We need a bigger pipe inspection crawler for the contractors our dealers serve: a wheeled robot on a cable that drives up sewers and culverts and sends back pictures. It has to work in round pipes from 500 to 1,200 mm bore. In pipes of 550 to 750 mm the lens must reach the centre line, and the picture mustn't tip as its height changes. The operator has to see ahead, all round the wall, and 120 degrees either way from straight ahead, with enough light for the largest pipe. Allow for a 0.5 kg laser ring or sonde on the camera. We expect to sell 80 a year.

It should do 20 m/min, drag cable at 120 N, steer itself straight, and clear 60 mm stones. Two people carry it, so keep it under 32 kg. It goes down a 750 mm round shaft on a rope; allow 400 N on the lifting point. It must be IP68, at 5 m of water, and live with grit. Our reel supplies 48 V and at most 235 W, over seven cores: supply and return, a CAN pair, a video pair and a signal ground. The reel's socket needs a 22 mm bore and four M4 threads on a 25 mm square, and the cable may pull on it with 1.5 kN. If power fails, the crawler must stop on the level, and we must still be able to winch it home.

Dealers do the repairs, so tyres and wheel seals have to come off in a small workshop without stripping the machine. We mill and turn in house, and have regular suppliers for castings, sheet work, mouldings, forgings, gears, heat treatment, finishing and circuit boards.

## Design

**What the pipe and the cable ask for**

1. **Loads.** I plan for 26 kg, or 255 N, and check the drive at the 32 kg limit. Cable drag of 120 N is 60 N a side. Turning on the spot asks more: with friction of 0.6, 314 N × 0.6 × 0.158 m / 0.31 m is at most 96 N a side.

2. **Wheels of 246 mm.** The belly screws reach 46 mm below the axles, so 60 mm of clearance needs a wheel of at least 212 mm. A 200 mm wheel would leave 54. I take the stock 3.00-4 pneumatic tyre, which leaves 77. With a 310 mm track the tyres' shoulders lie inside a 430 mm circle, so a 500 mm pipe is passable. The crawler steers by skidding, which needs no steering joints in the grit.

**Driving four wheels around a camera bay**

3. **One motor a side.** Four motors would let each wheel pull alone with only its own motor. The front axles also lie 51 mm ahead of the drive bay, in 16 mm cheeks, and between those cheeks the camera's carrier folds down. Motors there would fill that gap. So each side has one 73 W motor with a 111:1 gearhead and a 3:1 bevel pair on the rear axle. Seven spur gears in a case on the hull's flank carry the drive forward. A chain would do it too, but it stretches, and would need a tensioner inside the sealed case.

4. **Torque.** 0.065 N m × 111 × 3 × 0.66 gives 14 N m a side. Turning needs 96 N × 0.123 m = 11.8. Speed is 10,700 / 333 = 32 rpm, or 25 m/min.

5. **Gears.** All seven are module 1.5 with 35 teeth, 10 mm wide. If one front wheel takes the whole 22 N m peak, the tooth force is 22 / 0.02625 = 838 N, about 150 MPa at the root. Induction-hardened 42CrMo4 takes that.

6. **Axles and seals.** A 6003 and a 6004 bearing stand 24 mm apart, with the wheel's middle 72 mm outside the 6004. Half the limit weight on one wheel puts 157 × 96 / 24 = 630 N on the 6004; skidding sideways at friction of 0.6 adds 94 × 123 / 24 = 480 N. Two lip seals run on a hardened 25 mm sleeve. Bearing, seals and sleeve sit in one cartridge that slides off once the wheel and its key are removed.

**Raising the lens without tipping it**

7. **Parallel links.** The brief needs the lens from 93 to 214 mm above the axles. One arm would tip the camera as it swung. A mast would drag an exposed slide through its seal. Two arms and two rear links, all 230 mm between pivots, keep the picture level with turning joints only. From 7 to 83 degrees the lens goes from 54 to 254 mm above the axles. The lower pivots are set so that the lowest position stays 26 degrees from the links' dead line.

8. **Lift drive.** Carrier, camera and payload are about 4.3 kg and the links 1.7: (4.3 × 0.23 + 1.7 × 0.115) × 9.81 = 11.6 N m. The worm drive is rated at 20. At friction of 0.1 the worm's lead angle of 4.8 degrees holds the load without a brake. It needs 0.08, so holding under vibration is to be tested; if it creeps, the lift motor needs a brake. A greased slip clutch passes 30 N m: 7.9 kN × 0.1 × 19.4 mm × 2 faces. That limits the drive's push in a jam to 130 N at the arm's end; on the way down the weight adds 50 N. All of it through one 10 mm square shaft end is about 145 MPa.

**Looking round the wall**

9. **Roll, then swivel.** A fork rolls endlessly about the pipe's line, and the head swivels 135 degrees each way between its arms. A payload centred 50 mm off either axis needs 0.25 N m; the axes are rated at 1 and 0.6. A slip ring carries power and video through the roll axis.

10. **Light.** Two bars of three LEDs sit above and below the camera, on the carrier, so their 1.5 A stays off the slip ring. They always point ahead. A ring of small LEDs round the lens lights what the head turns to.

**Keeping water out of a gas-filled body**

11. **Nitrogen at 0.5 bar** balances 5 m of water. Covers seal on O-rings in milled grooves. The lift and roll shafts have two opposed lips, because pressure can come from either side.

12. **Cables up the arms.** One goes up each arm, after a free loop round the lift's axis. Each passes a screwed gland and is potted in an elbow on the hull.

13. **Tether socket 103 mm above the floor.** The drives' peak pull of 358 N then tips with 37 N m, against 255 × 0.158 = 40 N m of weight, if the mass centre lies midway between the axles. Grip keeps it well short of that: at friction of 0.6 the tyres slip at 153 N, or 16 N m.

**How 80 a year gets made**

- Hull, lids, carrier, fork and arms: milled 6061, anodised. A cast hull would still need every seat and sealing face machined, and its pores could leak gas.
- Belly plate, rear links and keepers: laser cut.
- Axles, pins and trunnions: turned stainless 303. What lip seals run on is hardened, ground 420.
- Drive gears: hobbed and hardened. Camera idlers and roll gear: brass.
- Wheels: hub and rim turned separately and joined by six M5 screws, so the tyre comes off without levers.
- Bought: gearmotors, bevel pairs, worm wheel, disc spring, bearings, seals, tyres, slip ring, camera block, glasses, glands, valves, socket and signs.

**Order of assembly**

1. Slide the lift shaft through clutch and stop lever, in the hull; add its bearings and seals, then the axles.
2. Hang the drive motors from the roof, then screw in the lift drive from below. They come out in reverse order through the belly, with the wheels left on. The main board covers the drive motors' screws, so it has to come off first.
3. Build the head in the fork, drawing the camera's lead through a trunnion; add the roll unit.
4. Put lamps on the carrier, fit it between the arms, and add the rear links. The camera unit goes in from the front and its board from behind.
5. Fit idlers, gear cases and cartridges.
6. Fit socket and main board, close belly and lids, and test under pressure. Stick the signs on the cheeks. Wheels go on last.

**Verdicts on the brief**

- 500 to 1,200 mm pipes: met by size. Light at 1,200 mm: to be tested.
- Lens on the centre line from 550 to 750 mm: met. In a 1,200 mm pipe it stays about 200 mm low.
- Level picture, all round the wall, and 120 degrees each way: met, with endless roll and 135 degrees of swivel. Looking back, the picture also takes in lamps and hull. With a payload on the head that isn't shown: the buyer has to give its outline, and its room to swivel past the fork has to be worked out.
- Payload 0.5 kg: met on torque and mount. Two M3 threads in the head's bezel take a bracket. They lie 31 mm from the lens's axis, outside window and ring light, whose recess ends at 27. Button screws on a 2 mm bracket turn on a radius of √(34.7² + 33.9²) = 48.5 mm about the swivel axis, and the fork's base is 50 away. Gearhead friction alone holds both camera axes; to be tested.
- 20 m/min: met, at 25.
- 120 N drag: met on torque, 228 N rated at the tyres. It needs friction of 0.47, to be tested on wet pipe; ballast up to the 32 kg limit would lower that to 0.38.
- Steering: met on torque at friction of 0.6. It can't turn on the spot under the full cable drag, which takes 60 of the 94 N that a side's tyres can grip. Holding a straight course is to be tested.
- 60 mm clearance: met, at 77.
- 32 kg: to be weighed; the 26 is only a planning figure.
- 750 mm shaft: met by size, 653 mm when level with the lift near 70 degrees. The hanging angle is to be tested.
- 400 N on the eye: met; its rating is 750 N, and the two M4 screws next to it take about 170 N each, where even the softest A4 stainless yields at 1.8 kN.
- Reel's socket and seven cores: met. 1.5 kN on the socket: met for a straight pull, 375 N on each M4 screw, against the same 1.8 kN. A skew pull has to be worked out with the length of the cable's plug.
- IP68 at 5 m, and grit: to be tested.
- 48 V and 235 W: at their ratings the wheel and lift drives take 202 W, and the lamps, the camera and its motors 27, which leaves little for losses; to be tested. At their 22 N m peak and full speed the wheel drives alone would take 182 × 22 / 14 = 286 W, so the controller must cap the total at 235 W, which costs speed on a hard pull. Its current shunts are in the design, but that software isn't yet.
- Power failure: two relays short the drive motors, so it stops on the level. It can be winched: even with locked wheels it slides at about 190 N, at friction of 0.6. There is no holding brake, so it creeps on a slope.
- Dealer repairs: met. Wheel, then key and cartridge, come off alone; the hull then needs new nitrogen.

Other trade-offs: the links can pinch fingers while the lift runs, and guarding them is still missed. Guards on the arms must cover the gaps that close between arms and links; their room beside tower and cables has to be worked out. The arms also fold down to within 6 mm of the cheeks, which such guards can't cover. At 80 mm from the shaft, clutch and weight press there with 41.6 / 0.08 = 520 N. A sign on each cheek says to cut the power before reaching in, but that alone leaves the hazard open: a higher bottom limit for the lift, or a strip that stops it at a touch, has to be worked out. Folded down, the lower lamp's rear lies between the cheeks, which are 96 mm apart. At the 94 mm of the lamp's front it would have 1 mm a side, and gravel could jam it. The rear is therefore 84 mm wide, which leaves 6 mm a side, but only 3 mm of metal outside the heads of the cap's screws. Whether 6 mm is enough is to be tested with gravel. The camera unit has no plug-in coupling, so taking it off means opening the carrier.

The model below has no finger guards yet. They, the pinch at the cheeks, the gravel test and the other open points above hold up its release.

design.py (build123d, millimetres) builds the pieces and their assembly, and ends with product, the parts list, where each made piece names the folder of its shop programs. Its other words: bodies: what moves as one, the first standing still; joins: how the copies of a body hold; joints: a tree, each at 0 in the pose drawn; stops: copies that meet at the end of a range; loops: pins that close a linkage; couples: gears, screws, belts and cables; rolls: how it runs on the floor; cables: drawn only; order: each copy with the way it comes from, and how far; show: about six seconds of the product at work; along: threaded on before the wire is fixed; yearly: how many are made in a year; spec: the ratings, loads, sizes and flows of such a product; drives: what moves each axis; tools: tool points with their payload. Part 1 of 4:

FILE: design.py
"""Pipe inspection crawler: four skid-steered wheels, a parallel-link lift, and a rolling, swivelling camera between two lamp bars."""

import math

from build123d import *


# The crawler looks along -y. Heights on the hull count from the axles; widths count from the middle plane.
SIDES = (-1, 1)  # right, left

# ---- Standard sizes
PITCH = {2: 0.4, 2.5: 0.45, 3: 0.5, 4: 0.7, 5: 0.8, 6: 1, 8: 1.25, 10: 1.5, 12: 1.75}
CLEAR = {2: 2.4, 2.5: 2.9, 3: 3.4, 4: 4.5, 5: 5.5, 6: 6.6}
CAP_HEAD = {2: (3.8, 1.5), 2.5: (4.5, 2), 3: (5.5, 2.5), 4: (7, 3), 5: (8.5, 4), 6: (10, 5)}  # ISO 4762: head, key
HEX_KEY = {2: 1.3, 2.5: 1.5, 3: 2, 4: 2.5, 5: 3}  # ISO 7380 and ISO 10642
BEARINGS = {3200: (10, 30, 14), 6000: (10, 26, 8), 6003: (17, 35, 10), 6004: (20, 42, 12), 6802: (15, 24, 5), 6804: (20, 32, 7), 6902: (15, 28, 7)}
NEEDLES, NEEDLE_BED = (14, 20, 12), 0.035  # HK 1412, and its seat under that: R6, as a drawn cup needs in light metal
GROOVE = {1.5: (2.1, 1.15), 2: (2.7, 1.5)}  # width and depth of a face groove for an O-ring's cord
GLAND = 1.2  # from a shaft or pane to the wall round it, for a cord of 1.5
LAND = 1  # between an opening and its groove
KEY, KEY_SEAT, KEY_OVER = 5, 3, 2.3  # DIN 6885: width, depth in the shaft, depth in the hub
KEY_GRIP = 0.02  # a seat under its key, P9
SMALL_KEY, SMALL_KEY_SEAT, SMALL_KEY_OVER = 2, 1.2, 1
LEAD = 0.5  # lead-in chamfer
BREAK = 0.5  # chamfer on an upright edge that a hand meets
SEAT = 0.01  # a journal over its bearing's bore, k5
FREE_SEAT = 0.01  # a journal under its bearing's bore, h6, where a nut clamps the ring
BED, SMALL_BED = 0.02, 0.01  # a seat under its bearing's outside, N7 and M6
SLIP = 0.03  # play of a spigot, taken off the shaft
RUN = 0.05  # play of a journal, taken off the shaft
TIGHT, SOFT_TIGHT = 0.04, 0.09  # interference of a pressed pin, and of a plastic sleeve
BUSH_OVER = 0.12  # a plastic bush is sold so much over its bore, and closes to E10 as it is pressed in
END_PLAY = 0.3  # along a shaft or pivot, where several pieces stack
SEAL_CONE, SEAL_CONE_D = 2, 1.5  # lead-in of 20 degrees to a lip seal's track: its length, and what it takes off the diameter
CIRCLIPS = {12: (11.5, 1.1, 1), 15: (14.3, 1.1, 1), 20: (19, 1.3, 1.2)}  # DIN 471: root, groove, thickness
CABLE_SEAL, CABLE_SEAL_SEAT = (4.4, 7, 6), 5  # a gland's seal as sold, and its length when squeezed, which closes its bore to 3.7 on a cable of 4
GLAND_D, GLAND_PITCH, GLAND_THREAD, GLAND_L, GLAND_HEAD = 8, 1, 4, 5.5, (9, 2.5)  # the gland's pressure screw
SWITCH_D, SWITCH_PITCH, SWITCH_L, SWITCH_NUT, MAGNET = 5, 0.5, 10, 2.5, (4, 3)  # Hall switch and its magnet

# ---- Wheels
TYRE_D, TYRE_W, TREAD_DEPTH, LUGS, LUG_GAP = 246, 70, 4, 54, 4.5
SIDE_RIBS, SIDE_RIB_R = (79, 99), 1.2
AXLE_Z = TYRE_D / 2
WHEELBASE, TRACK = 315, 310
AXLE_Y = WHEELBASE / 2
BEAD_D, BEAD_W = 101.6, 56  # 4 inch rim
FLANGE_D, FLANGE_T = 132, 4
BOSS_D, HUB_X = 50, 106
RIM_X, RIM_FLOOR, DISH_D = 141, 6, 94
RIM_PILOT, RIM_PCD, RIM_SCREWS = 42, 62, 6
NUT_X, NUT_ROOM = 133, 32
VALVE_X, VALVE_D, VALVE_SLOT, VALVE_AT = 7, 6.5, 9, 30
VALVE_SLOT_END = TRACK / 2 + VALVE_X + VALVE_SLOT / 2 - RIM_X
VALVE_TURNS = (180, 240, 60, 300)  # how each rim sits on its hub

# ---- Hull
HULL_X, NOSE_Y, TAIL_Y, BELLY_Z, SHOULDER_Z = 64, -216, 218, -40, 34
CHEEK_X, CHEEK_Z, GAP_Y = 48, 44, -120
RAMP_Y, CREST_Y, CHIN, BROW = (-75, -170), -190, 10, 15
TOWER_X, TOWER_Y, LEDGE_Z = 39, -82, 42
DECK_X, DECK_Y, TOP_Z = 58, 26, 77
CORNER_R, WAIST_R, EDGE_R = 10.5, 6.5, 4
BAY = (50, -106, 205)  # half width, front, rear of the drive bay
ROOF_Z = 30
TOWER_WELL, DECK_WELL, HATCH = (23, -72, 4), (45, 39, 205), (34, 39, 205)
SHELF_Z = 50
TUNNEL, TUNNEL_Z = (TOWER_WELL[0], -20, 55), 55  # leads the cables from the lift's well to the hatch
LID_T, LID_SPIGOT, LID_NOTCH, LID_CHAMFER, BELLY_T = 10, 1.5, 4.5, 1.5, 4
DECK_SCREWS = [(s * 53.5, y) for s in SIDES for y in (46, 96, 148, 198)] + [(s * 24, y) for s in SIDES for y in (DECK_Y + 4.5, TAIL_Y - 4.5)]
TOWER_SCREWS = [(s * 34, y) for s in SIDES for y in (-70, -25)] + [(s * 22, DECK_Y - 5) for s in SIDES]
BELLY_SCREWS = [(s * 58.5, k * WHEELBASE / 6) for s in SIDES for k in range(-2, 4)] + [(s * 28, y) for s in SIDES for y in (GAP_Y + 5.5, TAIL_Y - 5.5)]
FILL_Y, EYE_Y = 100, 14
SIGN = (12, 60, 0.5)  # on each cheek's ramp, under the arm
SOCKET_Z, SOCKET_D, SOCKET_PITCH, SOCKET_FLANGE = -20, 22, 25, 4  # under the axles, so that a snagged tether can't pull the crawler over
SOCKET_CONE, SOCKET_CONE_ANGLE = 1.5, 20  # lead-in for the O-ring on the socket's spigot, ISO 3601-2
SOCKET_MOUTH = SOCKET_D + 2 * SOCKET_CONE * math.tan(math.radians(SOCKET_CONE_ANGLE))

# ---- Wheel drive
MODULE, TEETH, GEAR_W, BACKLASH = 1.5, 35, 10, 0.12
GEAR_STEP = MODULE * TEETH
GEAR_YS = [k * GEAR_STEP for k in range(-3, 4)]
IDLER_YS = GEAR_YS[1:-1]
GEAR_X = HULL_X + 1
CASE_T, CASE_POCKET, CASE_Y, CASE_Z, CASE_R = 15, 12, 197, 39, 29
CASE_X = HULL_X + CASE_T
CASE_BOSS = 1.9  # stands against each idler's bearing
CASE_ROW = 27.5
CASE_SCREWS = [(k * GEAR_STEP / 2, s * CASE_ROW) for k in (-3, -1, 1, 3) for s in SIDES]
CARTRIDGE_SCREWS = [(a * GEAR_STEP / 2, b * CASE_ROW) for a in SIDES for b in SIDES]
CARTRIDGE_PILOT, CARTRIDGE_FLANGE, CARTRIDGE_END, CARTRIDGE_RING = 48, 5, HUB_X - 1, 52
INNER_X, OUTER_X, AXLE_SEAL, GRIT_LIP = HULL_X - BEARINGS[6003][2], 77, (25, 35, 7), 1.5
WEAR_X, WEAR_BORE = OUTER_X + BEARINGS[6004][2], 18
AXLE_D, SPIGOT_D, AXLE_END, REAR_AXLE_X = 17, 16, 152, 4
GEAR_SEAT, GEAR_TIGHT = 18, 0.02  # this press fit holds 65 N m; the key only backs it up
GEAR_KEY, HUB_KEY = (HULL_X + 5.5, 10), (HUB_X + 13, 20)  # middle, length
IDLER_PIN_D, IDLER_PIN_IN, IDLER_COLLAR, IDLER_HOLE = 10, 8, 2, 22
BEVEL_TEETH, PINION_TEETH, BEVEL_FACE, BEVEL_SHIFT = 45, 15, 10, 0.35
MOTOR_X, MOTOR_Y, BEVEL_PIN, CROSS_PIN = 33, 101, 23, 5
PINION_KEY = (18.5, 14)  # middle from the gearhead's face, length
MOTOR_D, MOTOR_PILOT, MOTOR_PCD, MOTOR_SHAFT = 32, 20, 26, (8, 26)
DRIVE_LENGTH, LIFT_LENGTH = 110, 95
BULKHEAD_T, WORM_WALL_T, DRIVE_LOW, LIFT_LOW_EDGE = 10, 16, -30, -8
HANGER_X, HANGER_SUNK = 40, 4  # the drive unit hangs from the roof, and drops out through the belly after the lift drive
BULKHEAD_SCREW_X, TIE, TIE_L = 32.5, (23, -1), 45  # the lift drive is screwed to the roof from below
PLATE_SCREWS = [(0, 20)] + [(s * 16, -22) for s in SIDES]
PLATE_DOWELS, PEG = [(s * 42, -23) for s in SIDES], 4

# ---- Lift
LINK_L, LIFT_ANGLE, LIFT_LOW, LIFT_HIGH = 230, 60, 7, 83
ARM_PIVOT, LINK_PIVOT = (-42, 47), (10, 65)
ARM_W, ARM_X, ARM_IN, ARM_OUT, ARM_TIP = 24, TOWER_X + 1, 48, 62, 4
BOOT_FROM, COVER_FROM, COVER_T = 165, 155, 2
COVER_SCREWS = [(168, 7), (196, -7), (LINK_L + 10.5, 0)]
GUARD, GUARD_W, GUARD_BACK, GUARD_SCREWS, GUARD_SCREW_X = (60, 160), 16, 2.5, (75, 145), 52.5
ARM_CABLE, CHANNEL_W, CHANNEL_X, CHANNEL_R = 4, 5.2, 58, 13
CLIP_AT, CLIP_W, CLIP_T, CLIP_FOOT, JOG = 93, 6, 1.5, 7, 60  # the cable leaves the arm by two bends of 60 degrees
LOOP_X, JOG_FROM = CHANNEL_X - CHANNEL_R, CLIP_AT + CLIP_W / 2
JOG_TO = JOG_FROM + 2 * CHANNEL_R * math.sin(math.radians(JOG))
ELBOW_AT, ELBOW, ELBOW_T, ELBOW_MOUTH = (-8, 62), (29, 30), 10.5, 19.5
ELBOW_BORE, ELBOW_RING, ELBOW_AXIS, ELBOW_DEPTH, ELBOW_SCREWS = 11, 13, ELBOW_T / 2, ELBOW_T - 2, (11, 2, 90)
CABLE_BEND, CABLE_WAY = 3 * ARM_CABLE, ARM_CABLE + 1
ELBOW_BACK = (ELBOW_BORE - ARM_CABLE) / 2  # the cable starts its bend at the back of the bore
LINK_W, LINK_T, LINK_X = 20, 6, 50
SLEEVE_D, SLEEVE_PILOT, WASHER_D, WASHER_T = 16, 1.5, 16, 4
LINK_BUSH, ARM_BUSH, ARM_BUSH_FLANGE, THRUST_WASHER = (10, 12, LINK_T), (12, 14, 8), (17, 1), (14.3, 22, 0.95)
PIN_SEAT, PIN_IN, PIN_BORE, PIN_COLLAR, PIN_END, PIN_PAD_X = 12, 10, 7, 14.1, 23, 27
PIN_RING_X, PIN_CLIP_X = PIN_PAD_X + ARM_BUSH[2], PIN_PAD_X - ARM_BUSH_FLANGE[1] - CIRCLIPS[ARM_BUSH[0]][1] - 0.1  # where the grooves of O-ring and circlip begin
SHAFT_D, SHAFT_MID, SQUARE, SHAFT_SHOULDER, LIFT_SEAL = 15, 17, 10, 24.5, (15, 24, 7)
CIRCLIP_X, SHAFT_MID_X, SQUARE_X = SHAFT_SHOULDER + BEARINGS[6802][2], SHAFT_SHOULDER - END_PLAY, ARM_X + SEAL_CONE
SHAFT_KEY = (-1, 40)  # middle, length
WHEEL_TEETH, WHEEL_W, WHEEL_D, WORM_PD, WORM_PLAY = 34, 14, 55, 18, 0.2
# The slip clutch runs in the worm's grease, and is set in it: 7.9 kN on two faces of bronze on steel, friction 0.1 at a radius of 19.4, pass 30 N m; the lift's load is 11.
SLIP_HUB_D, SLIP_SLEEVE, SLIP_HUB_X, SLIP_FLATS, SLIP_PITCH = 50, 25, (-13, 21), 21, 1
PRESSURE_RING_T, SLIP_NUT, SLIP_NUT_FLATS = 4, (40, 6), 36
DISC_SPRING, DISC_FITTED = (25.4, SLIP_HUB_D, 2.5), 3  # a stock size of DIN 2093 group 2, 3.9 high when free
DISC_X = WHEEL_W / 2 + PRESSURE_RING_T
LEVER_X, LEVER_T, LEVER_R, LEVER_L, LEVER_TIP, LEVER_DOWN = -22, 8, 21, 27.2, 5, 44  # at a lift of 44 degrees it points straight down
SWITCH_APART, TONGUE_W, TONGUE_T, TONGUE_RELIEF = 12, 9, 5, 6.2
MAGNET_TRIP = 25.5  # a magnet that stands so many degrees off level, 10 short of its switch, gives it 20 mT; 15 or 25 mT trip within 0.8 degrees of that
MAGNET_ANGLES = [180 + angle + s * MAGNET_TRIP for s, angle in zip(SIDES, (LIFT_LOW, LIFT_HIGH))]
LEVER_NOTCH, LEVER_NOTCH_R = 6, 3.2  # a flat on the lever's flank reaches so far past the first magnet's axis
SWITCH_X = LEVER_X + LEVER_T / 2
LIMIT_SWITCHES = [(SWITCH_X, ARM_PIVOT[1] + s * SWITCH_APART / 2) for s in SIDES]
WORM_LEAD = math.pi * MODULE
WORM_Z = ARM_PIVOT[1] - (WORM_PD + MODULE * WHEEL_TEETH) / 2
LIFT_WALL_Y, LIFT_BOSS, WORM_BEARING_Y, WORM_Y, WORM_L, WORM_NECK = -10, (33, 5), -81, -8, 20, 14
LIFT_MOTOR_Y = LIFT_WALL_Y + LIFT_BOSS[1]
WORM_KEEPER, WORM_KEEPER_PITCH, WORM_KEEPER_T, WORM_WASHER_T = (37, 34), (28, 25), 3, 4
BULKHEAD_FACES = (LIFT_WALL_Y - BULKHEAD_T, WORM_BEARING_Y + WORM_WALL_T)
LIFT_STOPS = [round(LEVER_DOWN + s * math.degrees(math.asin((abs(y - ARM_PIVOT[0]) - LEVER_TIP) / LEVER_L)), 1) for s, y in zip(SIDES, BULKHEAD_FACES)]  # 5.3 and 85.4

# ---- Carrier and roll axis: x across, y up, z forward from the carrier's face
CARRIER_Y, CARRIER_L, CARRIER_R, FRONT_T = 47, 90, 2, 4
ROOM, ROOM_R, ROOM_END = (32, 40), 20, FRONT_T - CARRIER_L
DOME_END, DOME_OVER, DOME_R, DOME_WALL = -104, 1, 4, 2.5
ARM_PIN = (21, -15)
PIN_PAD_Y, PIN_PAD_Z, PIN_PAD_R = 11, (-6.5, -24), 6.5  # a pad inside the carrier holds each arm's bush
LINK_PIN = (ARM_PIN[0] + LINK_PIVOT[1] - ARM_PIVOT[1], ARM_PIN[1] - LINK_PIVOT[0] + ARM_PIVOT[0])
FRONT_SCREWS = [(a * 33.5, b * 41.5) for a in SIDES for b in SIDES]
ROLL_SEAL, ROLL_BOSS, ROLL_SPIGOT = (24, 35, 7), 46, 2
ROLL_SHOULDER, ROLL_SPACER = -ROLL_SEAL[2] - SEAL_CONE, 14
ROLL_BEARING_Z = ROLL_SHOULDER - ROLL_SPACER - 2 * BEARINGS[6804][2]
PILLAR_X, PILLAR_Z, PLATE_T, SPACER_L = 27.5, -51, 3, 20
KEEPER_R, KEEPER_T = 19.2, 2
FINE, FINE_W, FINE_PLAY = 0.8, 4, 0.08  # module, face and backlash of the camera's gears
SMALL_TEETH, ROLL_TEETH, IDLE_TEETH, SWIVEL_TEETH = 18, 54, 24, 36
ROLL_MOTOR_Y = -FINE * (SMALL_TEETH + ROLL_TEETH) / 2
MINI_D, MINI_L, MINI_PILOT, MINI_PITCH, MINI_SHAFT, MINI_FLAT = 16, 46, 7, 13, (3, 10), 1
SPINDLE_END, SPINDLE_FLANGE, SPINDLE_PILOT, SPINDLE_PITCH, SPINDLE_BORE = PILLAR_Z + 0.5, 44, 16, 24, 7
RING_D, RING_L, RING_PITCH, RING_FLANGE, RING_NOSE = 12.4, 15, 19, 2, (5, 8)  # capsule slip ring
SPINDLE_ROOM = PILLAR_Z - PLATE_T + RING_L + 1
ROLL_GEAR_Z, ROLL_SCREW_Z = PILLAR_Z + 3, ROLL_BEARING_Z - 4
HOME_R, HOME_GAP = 17, 2  # the magnet in the roll gear passes its switch as the camera stands upright
ROLL, SWIVEL = 45, -16

# ---- Lamp bars: z forward from the joint of body and bezel
LAMP_Y, LAMP_Z, LAMP_L, BEZEL_L = 70, -7, 66, 22
LENSES = [(-31, 0), (0, 3), (31, 0)]
LAMP_R, BEZEL_R, LAMP_TAIL_R, LENS_D, LENS_T = 16, 18.5, 5, 27, 3
LAMP_TAIL_X, LAMP_STEP = 42, -20  # half width of the rear, which folds down between the cheeks with 6 mm a side, and where it begins
LAMP_FACE_T, LAMP_FACE_HOLE = 1.5, 25.5
LAMP_CAP_T = 12
LAMP_JOINT = LAMP_CAP_T - LAMP_L
LAMP_ROOM, LAMP_ROOM_Z, LAMP_CAP_SCREW_X, LAMP_CAP_SUNK = (48, 16), -38, 36, 6  # the lead turns its corner under the rear cap
BEZEL_T = BEZEL_L - LAMP_FACE_T
REFLECTOR_D, REFLECTOR_FLOOR, LED_HOLE = 25, 1.5, 13
LED_DIE, FOCUS = 0.7, 1.7  # the LED's die stands in the focus of its reflector
LAMP_SCREW_X, LAMP_SCREW_Z, LAMP_SCREW_SEAT = 22, -30, 12
LAMP_WIRE, WIRE_HOLE, PAD_HOLE, PAD_RING = (12, -42), 6, 8, 11
LAMP_BOARD, LAMP_POCKET, LAMP_BOARD_Y, LAMP_BOARD_SCREW = (76, 15), 3.8, 1.5, 21
BEZEL_SCREWS = [(s * 15.5, y) for s in SIDES for y in (-13, 14.8)]

# ---- Fork: x along the swivel axis, z along the roll axis from the carrier's face
FORK_BACK, FORK_BASE, SWIVEL_Z, FORK_X, FORK_GAP, FORK_Y, FORK_TIP, FORK_TAPER = 8, 45, 95, 35, 29.5, 27, 22, 70
FORK_R, FORK_TIP_R, FORK_CORNER = 48, 41, 3.2
SWIVEL_IDLERS = [SWIVEL_Z - FINE * ((SWIVEL_TEETH + IDLE_TEETH) / 2 + k * IDLE_TEETH) for k in (0, 1)]
SWIVEL_MOTOR_Z = SWIVEL_IDLERS[1] - FINE * (IDLE_TEETH + SMALL_TEETH) / 2
GALLERY_Z, GALLERY_D, FORK_POCKET, DOWEL = 22, 5, 5, 3
FORK_SCREWS = [(s * 21.5, z) for s in SIDES for z in (15, FORK_TAPER)]
FORK_SCREW_SEAT, CAP_D, CAP_T, CAP_Z, CAP_X = 3, 28, 2, 47, 45
VALVE_PORT, PURGE_PORT = 10, -18  # across the fork's base, over the gallery
TRUNNION_D, TRUNNION_SEAT, TRUNNION_IN, TRUNNION_X, TRUNNION_BORE, TRUNNION_MOUTH = 14, 10, 18, 28, 5, 8
TRUNNION_SCREW_X, TRUNNION_FLAT, TRUNNION_NOTCH = 21.5, 4, 3.2
SWIVEL_BUSH, SWIVEL_LIP, GROMMET_L = (TRUNNION_D, 18, 2.5), TRUNNION_D + 0.3, 8
RING_GROOVE, RING_STRETCH = 2, 0.5  # a running O-ring lies in metal beside its bush, on the wet side; it is squeezed by 18 % and greased with PTFE
SEAT_RING = (TRUNNION_SEAT - 2 * GLAND, 25.5)  # root, middle
FORK_PLUG, FORK_PLUG_AT, CAMERA_LEAD = (10, 12, 3.6), (-4, 56), 1.5
SWIVEL_LIMIT = 135
STOP_R, STOP_PLAY, STOP_DEPTH = 9.5, 0.3, 2  # a peg in the head's gear runs in an arc in the cover

# ---- Camera head: z along the optical axis from the swivel axis
HEAD_D, HEAD_BACK, HEAD_JOINT, HEAD_FRONT, EAR_L, EAR_T, EAR_R = 58, -38, 18, 31, 78, 7, 24
HEAD_SCREWS = [(a * 10, b * 30) for a in SIDES for b in SIDES]
HEAD_ROOM, HEAD_ROOM_R, HEAD_FLOOR, HEAD_RING = (35, 41), 6.5, -35, 52
DIFFUSER_D, DIFFUSER_T, LENS_RING_D, LENS_RING_T, WINDOW_D, WINDOW_T = 53.5, 2, 42, 2.5, 28, 2
LENS_SCREWS = (17.5, 4, 45)  # radius, number, first angle
DIFFUSER_GAP, LENS_BOSS, LENS_BOSS_Z = 0.3, 40, HEAD_FRONT - DIFFUSER_T
LED_FLOOR, BRACKET_D, BRACKET_T, BRACKET_SCREWS, BLOCK_SCREW_Y = 24, 50, 1.5, (22, 2, -20), 16.5
BLOCK, BLOCK_LENS = (30, 38, 52), (24, 8)
RING_WIRE, RING_WIRE_HOLE = (23.5, 50), 4.8  # at radius and angle
MOUNT_Y = 31  # threads for a payload's bracket, above and below the ring light

# ---- Boards
BOARD_T = 1.6
MAIN_BOARD, MAIN_Y, STANDOFF_L = (88, 126), 122, 6
MAIN_Z = SHELF_Z + STANDOFF_L
MAIN_SCREWS = [(a * 40.5, b * 46) for a in SIDES for b in SIDES]
MAIN_SOCKETS = {"right arm": (-27, -1), "right motor": (-10, -1), "left motor": (10, -1), "left arm": (28.5, -1),
                "tether": (-2, 1), "lift motor": (24, 1), "limit switches": (-26, 1)}  # x, and the end of the board
HEAD_BOARD, HEAD_BOARD_CORNER, HEAD_BOARD_NOTCH = (62, 72), 15, (19, -24)  # the leads pass its cut corners, and the roll motor its notch
HEAD_BOARD_Z = PILLAR_Z - PLATE_T - SPACER_L  # its parts face the carrier's rear cover
HEAD_SOCKETS = {"right arm": (19, 20), "left arm": (-19, 20), "slip ring": (0, 0), "upper lamp": (-12, 26), "lower lamp": (14, -25.5), "roll motor": (-19, -20), "home switch": (0, 28)}
RING_BOARD = (52, 42.4, 1)


# ---- Shapes that many pieces use
def rad(angle):
    return math.radians(angle)


def polar(r, angle):
    return r * math.cos(rad(angle)), r * math.sin(rad(angle))


def circle_of(r, count, first):
    return [polar(r, first + 360 * k / count) for k in range(count)]


def section(*corners):
    """Half section of a round piece, from corners (diameter, z) or (diameter, z, chamfer)."""
    points = [Vector(c[0] / 2, 0, c[1]) for c in corners]
    outline = []
    for k, (corner, here) in enumerate(zip(corners, points)):
        neighbours = (points[k - 1], points[(k + 1) % len(points)])
        outline += [here + (p - here).normalized() * corner[2] for p in neighbours] if len(corner) > 2 else [here]
    return Face(Wire.make_polygon(outline))


def hole(*steps):
    """Sinks a hole of (diameter, depth) steps at the active locations."""
    corners = [(0, 0), *((d, -z) for d, z in steps), (0, -steps[-1][1])]
    add(Solid.revolve(section(*corners), 360, Axis.Z), mode=Mode.SUBTRACT)


def plain(d, depth):
    hole((d, 0), (d, depth))


def seat(d, depth, *deeper):
    """A reamed or bored seat with its lead-in."""
    hole((d + 2 * LEAD, 0), (d, LEAD), (d, depth), *deeper)


def blind_thread(d, depth):
    core = round(d - PITCH[d], 1 if d > 2.5 else 2)
    return (d, depth), (core, depth), (core, depth + 2.5 * PITCH[d])


def tapped(d, depth):
    hole((d, 0), *blind_thread(d, depth))


def head_room(d):
    return round(CAP_HEAD[d][0] + 0.6, 1)


def counterbored(d, sunk, depth):
    wide = head_room(d)
    hole((wide, 0), (wide, sunk), (CLEAR[d], sunk), (CLEAR[d], depth))


def countersunk(d, depth):
    hole((2.24 * d, 0), (CLEAR[d], (2.24 * d - CLEAR[d]) / 2), (CLEAR[d], depth))


def face_at(origin, normal, x_dir):
    return Location(Plane(origin, x_dir=x_dir, z_dir=normal))


def on_flank(side, x, y=0, z=0):
    """A place on the right or left of a piece, with z outward."""
    return face_at((side * x, y, z), (side, 0, 0), (0, side, 0))


def underside(z):
    return Location((0, 0, z), (0, 180, 0))


def rounded(width, length, r, x=0, y=0):
    """A rounded rectangle that can be drawn larger all round."""
    def outline(more=0):
        with BuildSketch() as sketch:
            with Locations((x, y)):
                RectangleRounded(width + 2 * more, length + 2 * more, r + more)
        return sketch.face()
    return outline


def well(half, front, rear):
    return rounded(2 * half, rear - front, CORNER_R, 0, (front + rear) / 2)


def belt(*circles):
    """The outline round circles (x, y, r), given anticlockwise, that can be drawn larger all round."""
    def outline(more=0):
        edges, touch = [], []
        for (x0, y0, r0), (x1, y1, r1) in zip(circles, circles[1:] + circles[:1]):
            touch.append(math.degrees(math.atan2(y1 - y0, x1 - x0) - math.acos((r0 - r1) / math.hypot(x1 - x0, y1 - y0))))
        at = lambda c, angle: Vector(c[:2]) + Vector(polar(c[2] + more, angle))
        for k, c in enumerate(circles):
            sweep = (touch[k] - touch[k - 1]) % 360
            edges.append(Edge.make_three_point_arc(at(c, touch[k - 1]), at(c, touch[k - 1] + sweep / 2), at(c, touch[k])))
            edges.append(Edge.make_line(at(c, touch[k]), at(circles[(k + 1) % len(circles)], touch[k])))
        return Face(Wire(edges))
    return outline


def cut_groove(outline, cord, place):
    """The O-ring's groove round an opening, sunk into the face at that place."""
    width, depth = GROOVE[cord]
    band = Face(outline(LAND + width).outer_wire(), [outline(LAND).outer_wire()])
    add(place * Solid.extrude(band, (0, 0, -depth)), mode=Mode.SUBTRACT)


def cut_ring_groove(bore):
    """The groove of a round O-ring of 1.5 cord, at the active locations."""
    width, depth = GROOVE[1.5]
    inner, outer = bore + 1.5 - width, bore + 1.5 + width
    add(Solid.revolve(section((inner, 0), (outer, 0), (outer, -depth), (inner, -depth)), 360, Axis.Z), mode=Mode.SUBTRACT)


def ring_groove(d, root, middle):
    """Corners of an O-ring's groove in a shaft of diameter d."""
    start, end = middle - RING_GROOVE / 2, middle + RING_GROOVE / 2
    return (d, start), (root, start), (root, end), (d, end)


def gland_seat():
    """Steps (diameter, depth) of a cable gland: thread, the seal's seat, and its shoulder."""
    thread_end, shoulder = GLAND_THREAD + 1.5 * GLAND_PITCH, GLAND_L + CABLE_SEAL_SEAT
    return (GLAND_D, 0), (GLAND_D, thread_end), (CABLE_SEAL[1], thread_end), (CABLE_SEAL[1], shoulder), (CABLE_WAY, shoulder)


def keyseat(d, middle, length):
    """The floor of a key's seat, on the +x side of a shaft."""
    with BuildSketch(Plane((d / 2 - KEY_SEAT, 0, middle), x_dir=(0, 0, 1), z_dir=(1, 0, 0))) as floor:
        SlotOverall(length, KEY - KEY_GRIP)
    return floor.sketch.face()


def cut_keyseat(*sizes):
    extrude(keyseat(*sizes), KEY, mode=Mode.SUBTRACT)


def cut_keyway(d, z0, z1):
    with Locations((0, 0, z0)):
        Box(d / 2 + KEY_OVER, KEY + SLIP, z1 - z0, align=(Align.MIN, Align.CENTER, Align.MIN), mode=Mode.SUBTRACT)


def flank_points(module, teeth, play, shift=0.0, pressure=20):
    """(radius, half angle) up an involute flank, from the root to the tip."""
    pitch = module * teeth / 2
    base, root, tip = pitch * math.cos(rad(pressure)), pitch + module * (shift - 1.25), pitch + module * (shift + 1)
    involute = lambda r: math.tan(a := math.acos(min(base / r, 1))) - a
    half = (module * (math.pi / 2 + 2 * shift * math.tan(rad(pressure))) - play) / (2 * pitch) + involute(pitch)
    start = max(base, root)
    radii = [root] * (root < base - 0.1) + [start + (tip - start) * f for f in (0, 0.25, 0.5, 0.75, 1)]
    return [(r, math.degrees(half - involute(r))) for r in radii]


def gear_outline(module, teeth, play):
    """Involute teeth of 20 degrees, one of them on +x."""
    flank, step, edges = flank_points(module, teeth, play), 360 / teeth, []
    for k in range(teeth):
        up, down = ([Vector(polar(r, k * step + way * a)) for r, a in flank] for way in (-1, 1))
        for points in (up, down):
            edges.append(Edge.make_three_point_arc(points[-5], points[-3], points[-1]))
            edges += [Edge.make_line(points[0], points[1])] * (len(points) > 5)
        edges.append(Edge.make_three_point_arc(up[-1], polar(flank[-1][0], k * step), down[-1]))
        edges.append(Edge.make_three_point_arc(down[0], polar(flank[0][0], (k + 0.5) * step), polar(flank[0][0], (k + 1) * step - flank[0][1])))
    return Face(Wire(edges))


def add_teeth(module, teeth, play, z, width):
    extrude(Pos(0, 0, z) * gear_outline(module, teeth, play), width, dir=(0, 0, 1))


# ---- Hull and covers
def make_hull():
    with BuildPart() as hull:
        with BuildSketch(Plane.YZ):
            Polygon((NOSE_Y, BELLY_Z + CHIN), (NOSE_Y + CHIN, BELLY_Z), (TAIL_Y, BELLY_Z), (TAIL_Y, SHOULDER_Z), (RAMP_Y[0], SHOULDER_Z),
                    (RAMP_Y[1], CHEEK_Z), (CREST_Y, CHEEK_Z), (NOSE_Y, CHEEK_Z - BROW), align=None)
        extrude(amount=HULL_X, both=True)
        chamfer(hull.edges().filter_by(Axis.Z).group_by(Axis.Y)[0], 3)
        with Locations((0, GAP_Y - 1, SHOULDER_Z)):
            Box(2 * TOWER_X, TOWER_Y - GAP_Y + 1 + EDGE_R, LEDGE_Z - SHOULDER_Z, align=(Align.CENTER, Align.MIN, Align.MIN))
        with BuildSketch(Plane.XY.offset(SHOULDER_Z)) as top:
            half = [(TOWER_X, TOWER_Y), (TOWER_X, DECK_Y), (DECK_X, DECK_Y), (DECK_X, TAIL_Y)]
            Polygon(*half, *[(-x, y) for x, y in reversed(half)], align=None)
            fillet([v for v in top.vertices() if abs(v.X) == TOWER_X and v.Y == DECK_Y], WAIST_R)
            fillet(top.vertices().group_by(Axis.Y)[0], EDGE_R)
            chamfer([v for v in top.vertices() if abs(v.X) == DECK_X], BREAK)
        extrude(amount=TOP_Z - SHOULDER_Z)
        extrude(well(CHEEK_X, NOSE_Y - 2 * CORNER_R, GAP_Y)(), TOP_Z, both=True, mode=Mode.SUBTRACT)  # gap between the cheeks
        chamfer(hull.edges().filter_by(Axis.Z).group_by(Axis.Y)[0].filter_by_position(Axis.X, -CHEEK_X - 1, CHEEK_X + 1), BREAK)

        # Drive bay from below, lift and board wells from above
        extrude(Pos(0, 0, BELLY_Z) * well(*BAY)(), ROOF_Z - BELLY_Z, mode=Mode.SUBTRACT)
        extrude(Pos(0, 0, ROOF_Z) * well(*TUNNEL)(), TUNNEL_Z - ROOF_Z, mode=Mode.SUBTRACT)
        for opening, floor in ((TOWER_WELL, ROOF_Z), (HATCH, ROOF_Z), (DECK_WELL, SHELF_Z)):
            extrude(Pos(0, 0, floor) * well(*opening)(), TOP_Z - floor, mode=Mode.SUBTRACT)
        cut_groove(well(*BAY), 2, underside(BELLY_Z))
        for opening in (TOWER_WELL, DECK_WELL):
            cut_groove(well(*opening), 2, Pos(0, 0, TOP_Z))
        with Locations(*[(x, y, TOP_Z) for x, y in DECK_SCREWS + TOWER_SCREWS]):
            tapped(4, 8)
        with Locations(*[underside(BELLY_Z) * Pos(x, y) for x, y in BELLY_SCREWS]):
            tapped(4, 8)
        with Locations(*[(x, MAIN_Y + y, SHELF_Z) for x, y in MAIN_SCREWS]):
            tapped(3, 7)
        with Locations(*[(x, y, SHELF_Z) for x, y in HANGERS]):
            counterbored(4, HANGER_SUNK, SHELF_Z - ROOF_Z)
        with Locations(*[underside(ROOF_Z) * Pos(x, y) for x, y in BULKHEAD_SCREWS]):
            tapped(5, 13.5)

        # Flanks: axle and idler seats, gear case screws, lift pivots and cable elbows
        wall = HULL_X - BAY[0]
        _, bearing_d, bearing_w = BEARINGS[6003]
        for y, depth in ((-AXLE_Y, bearing_w + 1.5), (AXLE_Y, wall)):
            with Locations(*[on_flank(s, HULL_X, y) for s in SIDES]):
                seat(bearing_d, bearing_w + END_PLAY, (28, bearing_w + END_PLAY), (28, depth))  # H7: the 6003 slides in with its axle, and floats
        with Locations(*[on_flank(s, HULL_X, y) for s in SIDES for y in IDLER_YS]):
            seat(IDLER_PIN_D, IDLER_PIN_IN + 1)
        case_holes = CASE_SCREWS + [(end * AXLE_Y + y, z) for end in SIDES for y, z in CARTRIDGE_SCREWS]
        with Locations(*[on_flank(s, HULL_X, y, z) for s in SIDES for y, z in case_holes]):
            tapped(4, 9)
        with Locations(*[on_flank(s, TOWER_X, *ARM_PIVOT) for s in SIDES]):
            seat(BEARINGS[6802][1] - SMALL_BED, TOWER_X - SHAFT_SHOULDER, (22, TOWER_X - SHAFT_SHOULDER), (22, TOWER_X - TOWER_WELL[0]))
        with Locations(*[on_flank(s, TOWER_X, *LINK_PIVOT) for s in SIDES]):
            pivot_hole()
        with Locations(*ELBOW_FACES):
            plain(ELBOW_BORE, TOWER_X - TOWER_WELL[0] + 2)
            with PolarLocations(*ELBOW_SCREWS):
                tapped(3, 6)

        with Locations(SOCKET_FACE):
            hole((SOCKET_MOUTH, 0), (SOCKET_D, SOCKET_CONE), (SOCKET_D, TAIL_Y - BAY[2]))
            with GridLocations(SOCKET_PITCH, SOCKET_PITCH, 2, 2):
                tapped(4, 7)
    return hull.part


def pivot_hole():
    """Pilot and thread for a rear link's sleeve."""
    hole((LINK_BUSH[0], 0), (LINK_BUSH[0], SLEEVE_PILOT + 0.3), (5, SLEEVE_PILOT + 0.3), *blind_thread(5, 10))


SOCKET_FACE = face_at((0, TAIL_Y, SOCKET_Z), (0, 1, 0), (1, 0, 0))
ELBOW_FACES = [face_at((s * TOWER_X, *ELBOW_AT), (s, 0, 0), (0, -1, 0)) for s in SIDES]
BULKHEAD_SCREWS = [(s * BULKHEAD_SCREW_X, y) for y in (LIFT_WALL_Y - BULKHEAD_T / 2, WORM_BEARING_Y + WORM_WALL_T / 2) for s in SIDES]
HANGERS = [(s * HANGER_X, MOTOR_Y + k * BULKHEAD_T) for k in (0.5, 1.5) for s in SIDES]


def finish_lid(opening, screws, half, front, rear):
    """A lid's spigot, and its screws, whose heads sit in notches that are open to the edge."""
    extrude(well(*opening)(-0.15), -LID_SPIGOT)
    with BuildSketch(Plane.XY.offset(LID_T)) as notches:
        for x, y in screws:
            way = (math.copysign(1, x), 0) if half - abs(x) < 6 else (0, -1 if y - front < rear - y else 1)
            SlotCenterPoint((x + 4 * way[0], y + 4 * way[1]), (x, y), 9)
    extrude(notches.sketch, -LID_NOTCH, mode=Mode.SUBTRACT)
    with Locations(*[(x, y, LID_T) for x, y in screws]):
        plain(CLEAR[4], LID_T)


def make_deck_lid():
    with BuildPart() as lid:
        extrude(rounded(2 * DECK_X, TAIL_Y - DECK_Y - 0.1, EDGE_R, 0, (DECK_Y + TAIL_Y + 0.1) / 2)(), LID_T)
        chamfer(lid.edges().group_by(Axis.Z)[-1], LID_CHAMFER)
        finish_lid(DECK_WELL, DECK_SCREWS, DECK_X, DECK_Y, TAIL_Y)
        with Locations((0, FILL_Y, LID_T)):
            plain(10, LID_T + LID_SPIGOT)
    return lid.part


def make_tower_lid():
    with BuildPart() as lid:
        extrude(rounded(2 * TOWER_X, DECK_Y - TOWER_Y - 0.1, EDGE_R, 0, (TOWER_Y + DECK_Y - 0.1) / 2)(), LID_T)
        chamfer(lid.edges().group_by(Axis.Z)[-1], LID_CHAMFER)
        finish_lid(TOWER_WELL, TOWER_SCREWS, TOWER_X, TOWER_Y, DECK_Y)
        with Locations((0, EYE_Y, LID_T)):
            plain(6, LID_T)  # lowering eye
    return lid.part


def make_belly_plate():
    with BuildPart() as plate:
        with BuildSketch():
            add(rounded(2 * HULL_X, TAIL_Y - GAP_Y, EDGE_R, 0, (GAP_Y + TAIL_Y) / 2)())
            with Locations(*BELLY_SCREWS):
                Circle(CLEAR[4] / 2, mode=Mode.SUBTRACT)
        extrude(amount=BELLY_T)
    return plate.part


def gear_pocket(more=0):
    """The waisted room of the seven gears; its outline passes inside the case's screws."""
    r, apart = CASE_R + more, math.hypot(GEAR_STEP / 2, CASE_ROW)
    dx, dy = r * GEAR_STEP / 2 / apart, r * CASE_ROW / apart
    edges = [Edge.make_three_point_arc((end * (AXLE_Y - dx), dy), (end * (AXLE_Y + r), 0), (end * (AXLE_Y - dx), -dy)) for end in SIDES]
    for s in SIDES:
        edges += [Edge.make_three_point_arc((x - dx, s * dy), (x, s * r), (x + dx, s * dy)) for x in IDLER_YS]
        edges += [Edge.make_three_point_arc((x + dx, s * dy), (x + GEAR_STEP / 2, s * (CASE_ROW - apart + r)), (x + GEAR_STEP - dx, s * dy)) for x in GEAR_YS[:-1]]
    face = Face(Wire(edges))
    return face if face.normal_at().Z > 0 else -face


def make_gear_case():
    with BuildPart() as case:
        with BuildSketch() as outline:
            Rectangle(2 * CASE_Y, 2 * CASE_Z)
            chamfer(outline.vertices(), 5)
        extrude(amount=CASE_T)
        extrude(gear_pocket(), CASE_POCKET, mode=Mode.SUBTRACT)
        cut_groove(gear_pocket, 1.5, underside(0))
        with Locations(*[(x, 0, CASE_POCKET) for x in IDLER_YS]):
            Cylinder(6.75, CASE_BOSS, align=(Align.CENTER, Align.CENTER, Align.MAX))
        with Locations(*[underside(CASE_POCKET - CASE_BOSS) * Pos(x, 0) for x in IDLER_YS]):
            plain(IDLER_PIN_D + RUN, CASE_BOSS + 0.5)
        with Locations(*[(x, y, CASE_T) for x, y in CASE_SCREWS]):
            counterbored(4, LID_NOTCH, CASE_T)
        with Locations((-AXLE_Y, 0, CASE_T), (AXLE_Y, 0, CASE_T)):
            seat(CARTRIDGE_PILOT, CASE_T - CASE_POCKET)
            cut_ring_groove(CARTRIDGE_RING)
            with Locations(*CARTRIDGE_SCREWS):
                plain(CLEAR[4], CASE_T)
    return case.part


# ---- Wheel drive
def make_cartridge():
    """With its bearing and seals it slides onto the axle as one unit."""
    _, bearing_d, bearing_w = BEARINGS[6004]
    back, end, floor = CASE_POCKET - CASE_T, CARTRIDGE_END - CASE_X, OUTER_X + bearing_w - CASE_X
    lip = end - GRIT_LIP
    with BuildPart() as cartridge:
        revolve(section((bearing_d - BED, back, LEAD), (CARTRIDGE_PILOT - SLIP, back, LEAD), (CARTRIDGE_PILOT - SLIP, 0), (BOSS_D, 0), (BOSS_D, end, 1),
                        (AXLE_SEAL[0] + 2, end), (AXLE_SEAL[0] + 2, lip), (AXLE_SEAL[1], lip), (AXLE_SEAL[1], floor, LEAD), (bearing_d - BED, floor)), Axis.Z)
        with BuildSketch():
            RectangleRounded(GEAR_STEP + 12, 2 * CASE_ROW + 12, 6)
            Circle(CARTRIDGE_PILOT / 2, mode=Mode.SUBTRACT)
            with Locations(*CARTRIDGE_SCREWS):
                Circle(CLEAR[4] / 2, mode=Mode.SUBTRACT)
        extrude(amount=CARTRIDGE_FLANGE)
    return cartridge.part


def axle_body(start):
    """A stub axle with z as the distance from the hull's middle: bearing seat, gear seat, collar, bearing seat, sleeve seat, wheel spigot, M12.
    Each seat is smaller than the one behind it, so nothing is pressed over a seat but its own. The nut clamps hub, sleeve and bearing against the collar."""
    collar, journal, gear, sleeve = GEAR_X + GEAR_W, BEARINGS[6004][0] - FREE_SEAT, GEAR_SEAT + GEAR_TIGHT, WEAR_BORE - SLIP
    revolve(section((0, start), (AXLE_D + SEAT, start, LEAD), (AXLE_D + SEAT, HULL_X + END_PLAY), (gear, HULL_X + END_PLAY, 0.3), (gear, collar), (25, collar, 0.3), (25, OUTER_X, 0.3), (journal, OUTER_X),
                    (journal, WEAR_X - END_PLAY, LEAD), (sleeve, WEAR_X - END_PLAY), (sleeve, HUB_X - END_PLAY, 0.8), (SPIGOT_D - SLIP, HUB_X - END_PLAY),
                    (SPIGOT_D - SLIP, NUT_X - 1, LEAD), (9.4, NUT_X - 1), (9.4, NUT_X + 2), (12, NUT_X + 2), (12, AXLE_END, 1.2), (0, AXLE_END)), Axis.Z)
    cut_keyseat(GEAR_SEAT, *GEAR_KEY)
    cut_keyseat(SPIGOT_D, *HUB_KEY)


def make_wear_sleeve():
    """The hardened and ground track of an axle's two seals; an O-ring in its inner end seals it to the axle."""
    d, length, gland = AXLE_SEAL[0], HUB_X - WEAR_X, WEAR_BORE + 2 * GLAND
    with BuildPart() as sleeve:
        revolve(section((gland, 0), (d, 0), (d, length - SEAL_CONE), (d - SEAL_CONE_D, length), (WEAR_BORE, length), (WEAR_BORE, RING_GROOVE), (gland, RING_GROOVE)), Axis.Z)
    return sleeve.part


def make_front_axle():
    with BuildPart() as axle:
        axle_body(INNER_X)
    return axle.part


def make_rear_axle():
    with BuildPart() as axle:
        axle_body(REAR_AXLE_X)
        with Locations((0, 0, MOTOR_X - BEVEL_PIN)):
            Cylinder((CROSS_PIN - BED) / 2, 2 * AXLE_D, rotation=(90, 0, 0), mode=Mode.SUBTRACT)
    return axle.part


def make_axle_gear():
    hub = HULL_X - GEAR_X
    with BuildPart() as gear:
        add_teeth(MODULE, TEETH, BACKLASH, 0, GEAR_W)
        Cylinder(11, -hub, align=(Align.CENTER, Align.CENTER, Align.MAX))
        with Locations((0, 0, GEAR_W)):
            seat(GEAR_SEAT, GEAR_W - hub)
        cut_keyway(GEAR_SEAT, hub, GEAR_W)
    return gear.part


def make_idler():
    bearing_d, floor = BEARINGS[6000][1], GEAR_W - (HULL_X + IDLER_COLLAR - GEAR_X)
    with BuildPart() as gear:
        add_teeth(MODULE, TEETH, BACKLASH, 0, GEAR_W)
        with Locations((0, 0, GEAR_W)):
            seat(bearing_d - SMALL_BED, floor, (IDLER_HOLE, floor), (IDLER_HOLE, GEAR_W))
    return gear.part


def make_idler_pin():
    end = CASE_POCKET - 0.5
    with BuildPart() as pin:
        revolve(section((0, -IDLER_PIN_IN), (IDLER_PIN_D + TIGHT, -IDLER_PIN_IN, LEAD), (IDLER_PIN_D + TIGHT, 0), (13.5, 0), (13.5, IDLER_COLLAR),
                        (IDLER_PIN_D + SEAT, IDLER_COLLAR), (IDLER_PIN_D + SEAT, end, LEAD), (0, end)), Axis.Z)
    return pin.part


def bulkhead_blank(low, thickness=BULKHEAD_T):
    """A plate across the drive bay, with y up."""
    half = BAY[0] - SLIP
    with BuildSketch() as outline:
        Polygon((-half, low), (half, low), (half, ROOF_Z), (-half, ROOF_Z), align=None)
        chamfer(outline.vertices(), 1)
    extrude(outline.sketch, thickness)


def drive_blank(dowel_hole):
    """Tapped in its top edge, and dowelled to its mate."""
    bulkhead_blank(DRIVE_LOW)
    with Locations(*[face_at((s * HANGER_X, ROOF_Z, BULKHEAD_T / 2), (0, 1, 0), (1, 0, 0)) for s in SIDES]):
        tapped(4, 10)
    with Locations(*[(x, y, BULKHEAD_T) for x, y in PLATE_DOWELS]):
        plain(dowel_hole, BULKHEAD_T)


def lift_blank(thickness):
    """Drilled from edge to edge for the screws into the roof."""
    bulkhead_blank(LIFT_LOW_EDGE, thickness)
    with Locations(*[face_at((s * BULKHEAD_SCREW_X, ROOF_Z, thickness / 2), (0, 1, 0), (1, 0, 0)) for s in SIDES]):
        plain(CLEAR[5], ROOF_Z - LIFT_LOW_EDGE)


TIES = [(s * TIE[0], TIE[1]) for s in SIDES]


def gearhead_holes():
    plain(MOTOR_SHAFT[0] + 4, BULKHEAD_T)
    with Locations(underside(-BULKHEAD_T)):
        seat(MOTOR_PILOT + RUN, 2.5)
    with PolarLocations(MOTOR_PCD / 2, 4, 45):
        counterbored(3, 3.2, BULKHEAD_T)


def make_motor_bulkhead():
    with BuildPart() as plate:
        drive_blank(PEG - SLIP)
        with Locations(*[(s * MOTOR_X, 0, BULKHEAD_T) for s in SIDES]):
            gearhead_holes()
        with Locations(*[(x, y, BULKHEAD_T) for x, y in PLATE_SCREWS]):
            plain(4, BULKHEAD_T)
    return plate.part


def make_pinion_plate():
    """Its bearings stand right behind the pinions' teeth, and spare the gearheads' shafts the bending."""
    _, bearing_d, bearing_w = BEARINGS[6902]
    with BuildPart() as plate:
        drive_blank(PEG + SLIP)
        with Locations(*[(s * MOTOR_X, 0, BULKHEAD_T) for s in SIDES]):
            seat(bearing_d - SMALL_BED, bearing_w, (24, bearing_w), (24, BULKHEAD_T))
        with Locations(*[(x, y, BULKHEAD_T) for x, y in PLATE_SCREWS]):
            counterbored(4, LID_NOTCH, BULKHEAD_T)
    return plate.part


def make_lift_bulkhead():
    """The worm's needle bearing and the gearhead's pilot lie in one bore, so that the gearhead gives torque only.
    Its tongue reaches up into the lift's well with the two limit switches; its top edge is relieved beside the tongue and under the worm wheel."""
    inner, outer = SWITCH_X + TONGUE_W / 2, SWITCH_X - TONGUE_W / 2
    boss_d, boss = LIFT_BOSS
    with BuildPart() as plate:
        lift_blank(BULKHEAD_T)
        with Locations((0, WORM_Z)):
            Cylinder(boss_d / 2, boss, align=(Align.CENTER, Align.CENTER, Align.MAX))
        with BuildSketch(Plane.XY.offset(BULKHEAD_T)):
            SlotCenterPoint((SWITCH_X, (ROOF_Z + LIMIT_SWITCHES[1][1]) / 2), LIMIT_SWITCHES[1], TONGUE_W)
        extrude(amount=-TONGUE_T)
        with BuildSketch():
            with Locations((0, ROOF_Z)):
                SlotOverall(-2 * inner, TONGUE_RELIEF)
            with Locations((outer - TONGUE_RELIEF / 2, ROOF_Z)):
                Circle(TONGUE_RELIEF / 2)
        extrude(amount=BULKHEAD_T, both=True, mode=Mode.SUBTRACT)
        with Locations((0, WORM_Z, BULKHEAD_T)):
            seat(NEEDLES[1] - NEEDLE_BED, BULKHEAD_T + boss)
            with PolarLocations(MOTOR_PCD / 2, 4, 45):
                plain(CLEAR[3], BULKHEAD_T + boss)
        with Locations(underside(-boss) * Pos(0, WORM_Z)):
            seat(MOTOR_PILOT + RUN, 2.5)
        with Locations(*[(x, y, BULKHEAD_T) for x, y in TIES + LIMIT_SWITCHES]):
            plain(5, BULKHEAD_T)
    return plate.part


def make_worm_bulkhead():
    """Its double-row bearing takes the worm's thrust both ways: 1.2 kN as the clutch slips."""
    _, bearing_d, bearing_w = BEARINGS[3200]
    with BuildPart() as plate:
        lift_blank(WORM_WALL_T)
        with Locations((0, WORM_Z, WORM_WALL_T)):
            seat(bearing_d - SMALL_BED, bearing_w, (24, bearing_w), (24, WORM_WALL_T))
            with GridLocations(*WORM_KEEPER_PITCH, 2, 2):
                tapped(4, 10.5)
        with Locations(*[(x, y, WORM_WALL_T) for x, y in TIES]):
            plain(CLEAR[5], WORM_WALL_T)
    return plate.part

def make_worm_keeper():
    """Takes the worm's forward thrust, from the bearing's outer ring."""
    with BuildPart() as keeper:
        with BuildSketch():
            RectangleRounded(*WORM_KEEPER, 4)
            Circle(BEARINGS[3200][1] / 2 - 2, mode=Mode.SUBTRACT)
            with GridLocations(*WORM_KEEPER_PITCH, 2, 2):
                Circle(CLEAR[4] / 2, mode=Mode.SUBTRACT)
        extrude(amount=WORM_KEEPER_T)
    return keeper.part


def make_worm_washer():
    with BuildPart() as washer:
        revolve(section((CLEAR[6], 0), (WORM_NECK, 0), (WORM_NECK, WORM_WASHER_T, LEAD), (CLEAR[6], WORM_WASHER_T)), Axis.Z)
    return washer.part


# ---- Wheels
def make_hub():
    disc, bead, joint = (x - HUB_X for x in (TRACK / 2 - BEAD_W / 2 - FLANGE_T, TRACK / 2 - BEAD_W / 2, RIM_X))
    end, nut = joint + RIM_FLOOR, NUT_X - HUB_X
    with BuildPart() as hub:
        revolve(section((SPIGOT_D, 0, 0.3), (BOSS_D, 0, 1), (BOSS_D, disc, 1.5), (FLANGE_D, disc, 1), (FLANGE_D, bead, 1), (BEAD_D, bead), (BEAD_D, joint, 1),
                        (RIM_PILOT - RUN, joint), (RIM_PILOT - RUN, end, LEAD), (NUT_ROOM, end, LEAD), (NUT_ROOM, nut), (SPIGOT_D, nut)), Axis.Z)
        cut_keyway(SPIGOT_D, 0, nut)
        with Locations((0, 0, joint)):
            with PolarLocations(RIM_PCD / 2, RIM_SCREWS):
                tapped(5, 11)
    return hub.part


def valve_slot():
    with BuildSketch() as slot:
        SlotCenterPoint(polar(BEAD_D / 2, VALVE_AT), polar(RIM_PCD / 2, VALVE_AT), VALVE_SLOT)
    return slot.face()


def make_rim():
    bead = TRACK / 2 + BEAD_W / 2 - RIM_X
    face = bead + FLANGE_T
    with BuildPart() as rim:
        revolve(section((RIM_PILOT, 0), (BEAD_D, 0, 1), (BEAD_D, bead), (FLANGE_D, bead, 1), (FLANGE_D, face, 1.5), (DISH_D, face, 3.5), (DISH_D, RIM_FLOOR, 3), (RIM_PILOT, RIM_FLOOR, LEAD)), Axis.Z)
        with Locations((0, 0, RIM_FLOOR)):
            with PolarLocations(RIM_PCD / 2, RIM_SCREWS):
                plain(CLEAR[5], RIM_FLOOR)
        extrude(valve_slot(), VALVE_SLOT_END, mode=Mode.SUBTRACT)
    return rim.part


def carcass(inset, lift=0):
    """The tyre's section, or that of what lies so far inside its skin."""
    bead, lip, half = BEAD_D / 2 + lift, FLANGE_D / 2, BEAD_W / 2 - inset
    wall, shoulder, crown = (86, TYRE_W / 2 - inset), (112 - 0.7 * inset, 28.5 - 0.7 * inset), TYRE_D / 2 - inset
    at = lambda r, z, s=1: Vector(r, 0, s * z)
    edges = [Edge.make_line(at(bead, half), at(bead, half, -1)), Edge.make_three_point_arc(at(*shoulder), at(crown, 0), at(*shoulder, -1))]
    for s in SIDES:
        edges += [Edge.make_line(at(bead, half, s), at(lip, half, s)), Edge.make_three_point_arc(at(lip, half, s), at(*wall, s), at(*shoulder, s))]
    return Face(Wire(edges))


def make_tyre():
    """3.00-4 pneumatic tyre: two staggered rows of cross lugs beside a middle rib, and two ribs round each sidewall."""
    r, wall = TYRE_D / 2, carcass(0).edges().filter_by(GeomType.CIRCLE).sort_by(Axis.Z)[-1]
    with BuildPart() as groove:
        with BuildSketch(Plane.XZ):
            Polygon((r + 2, 3), (r - TREAD_DEPTH, 3), (r - TREAD_DEPTH - 2.5, 14), (r - TREAD_DEPTH - 9.5, 26), (r - 21, 33.5), (r - 21, 38), (r + 2, 38), align=None)
        extrude(amount=10, both=True)
        with BuildSketch(Plane.YZ):
            wave = [(3, 3), (3, 8), (-1, 14), (-1, 20), (1, 24), (1, 38)]
            Polygon(*[(y + LUG_GAP / 2, z) for y, z in wave], *[(y - LUG_GAP / 2, z) for y, z in reversed(wave)], align=None)
        extrude(amount=r + 2, mode=Mode.INTERSECT)
    with BuildPart() as tyre:
        revolve(carcass(0), Axis.Z)
        for rib in SIDE_RIBS:
            z = wall.arc_center.Z + math.sqrt(wall.radius ** 2 - (rib - wall.arc_center.X) ** 2)
            with Locations((0, 0, z), (0, 0, -z)):
                Torus(rib, SIDE_RIB_R)
        revolve(carcass(7), Axis.Z, mode=Mode.SUBTRACT)
        with PolarLocations(0, LUGS):
            with Locations(Rotation(0, 0, 0), Rotation(180, 0, 180 / LUGS)):
                add(groove.part, mode=Mode.SUBTRACT)
    return tyre.part


def make_inner_tube():
    with BuildPart() as tube:
        revolve(carcass(7), Axis.Z)
        revolve(carcass(8.5, 1.5), Axis.Z, mode=Mode.SUBTRACT)
        with Locations(on_flank(-1, -BEAD_D / 2 + 1, 0, VALVE_X)):
            plain(VALVE_D + RUN, 4)
    return tube.part


def make_tyre_valve():
    """TR87 bent valve with its cap."""
    with BuildPart() as valve:
        with BuildLine(Plane.XZ) as stem:
            foot = Line((BEAD_D / 2 + 1.5, VALVE_X), (DISH_D / 2, VALVE_X))
            bend = JernArc(foot @ 1, foot % 1, 7, -62)
            tip = Line(bend @ 1, bend @ 1 + (bend % 1) * 10)
        with BuildSketch(Plane(foot @ 0, z_dir=foot % 0)):
            Circle(VALVE_D / 2)
        sweep(path=stem.wire())
        with BuildSketch(Plane(tip @ 1, z_dir=tip % 1)):
            Circle(4)
        extrude(amount=8)
    return valve.part


# ---- Lift
def make_lift_shaft():
    """Its seals go on over the squares' turned corners and a cone, and run on hardened, ground tracks."""
    end, d, (root, groove, _) = ARM_OUT - WASHER_T - 0.2, SHAFT_D + SEAT, CIRCLIPS[SHAFT_D]
    half = [(SHAFT_MID - SLIP, SHAFT_MID_X, 0.3), (d, SHAFT_MID_X), (d, CIRCLIP_X), (root, CIRCLIP_X), (root, CIRCLIP_X + groove), (d, CIRCLIP_X + groove), (d, ARM_X),
            (SHAFT_D - SEAL_CONE_D, SQUARE_X), (SHAFT_D - SEAL_CONE_D, end, LEAD), (0, end)]
    with BuildPart() as shaft:
        revolve(section(*[(d, -z, *c) for d, z, *c in reversed(half)], *half), Axis.Z)
        for s in SIDES:
            with BuildSketch(Plane.XY.offset(s * SQUARE_X)):
                Circle(SHAFT_MID)
                Rectangle(SQUARE - SLIP, SQUARE - SLIP, mode=Mode.SUBTRACT)
            extrude(amount=s * (end - SQUARE_X), mode=Mode.SUBTRACT)
        with Locations((0, 0, end), underside(-end)):
            tapped(5, 13)
        cut_keyseat(SHAFT_MID, *SHAFT_KEY)
    return shaft.part


SLIP_SCREW_X = (SLIP_HUB_X[0] - WHEEL_W / 2) / 2


def make_slip_hub():
    """Keyed to the lift shaft. The worm wheel is pinched between its flange and the pressure ring, which its flats carry round."""
    (start, end), face = SLIP_HUB_X, WHEEL_W / 2
    with BuildPart() as hub:
        revolve(section((SHAFT_MID, start, LEAD), (SLIP_HUB_D, start, LEAD), (SLIP_HUB_D, -face), (SLIP_SLEEVE, -face), (SLIP_SLEEVE, end, 0.8), (SHAFT_MID, end, LEAD)), Axis.Z)
        with BuildSketch(Plane.XY.offset(end)):
            Circle(SLIP_SLEEVE)
            Rectangle(SLIP_HUB_D, SLIP_FLATS, mode=Mode.SUBTRACT)
        extrude(amount=face - 1 - end, mode=Mode.SUBTRACT)
        cut_keyway(SHAFT_MID, start, end)
        with Locations(on_flank(1, SLIP_HUB_D / 2, 0, SLIP_SCREW_X)):
            plain(4, SLIP_HUB_D / 2)
    return hub.part


def make_pressure_ring():
    with BuildPart() as ring:
        with BuildSketch(mode=Mode.PRIVATE) as bore:
            Circle(SLIP_SLEEVE / 2 + 0.1)
            Rectangle(SLIP_HUB_D, SLIP_FLATS + 0.15, mode=Mode.INTERSECT)
        with BuildSketch():
            Circle(SLIP_HUB_D / 2)
            add(bore.sketch, mode=Mode.SUBTRACT)
        extrude(amount=PRESSURE_RING_T)
    return ring.part


def make_slip_hub_nut():
    """Drawn up on the disc spring until the greased wheel slips at 30 N m, and locked with threadlocker."""
    d, height = SLIP_NUT
    with BuildPart() as nut:
        revolve(section((SLIP_SLEEVE, 0), (d, 0), (d, height, LEAD), (SLIP_SLEEVE, height)), Axis.Z)
        Box(d + 1, SLIP_NUT_FLATS, 2 * height, mode=Mode.INTERSECT)
    return nut.part


def lever_magnets():
    """The floors of the stop lever's two magnets; the edge of each one's field trips its switch at one end of the lift's working range."""
    return [Rotation(0, 0, angle) * face_at((LEVER_R - MAGNET[1], 0, LEVER_T / 2), (1, 0, 0), (0, 0, 1)) for angle in MAGNET_ANGLES]
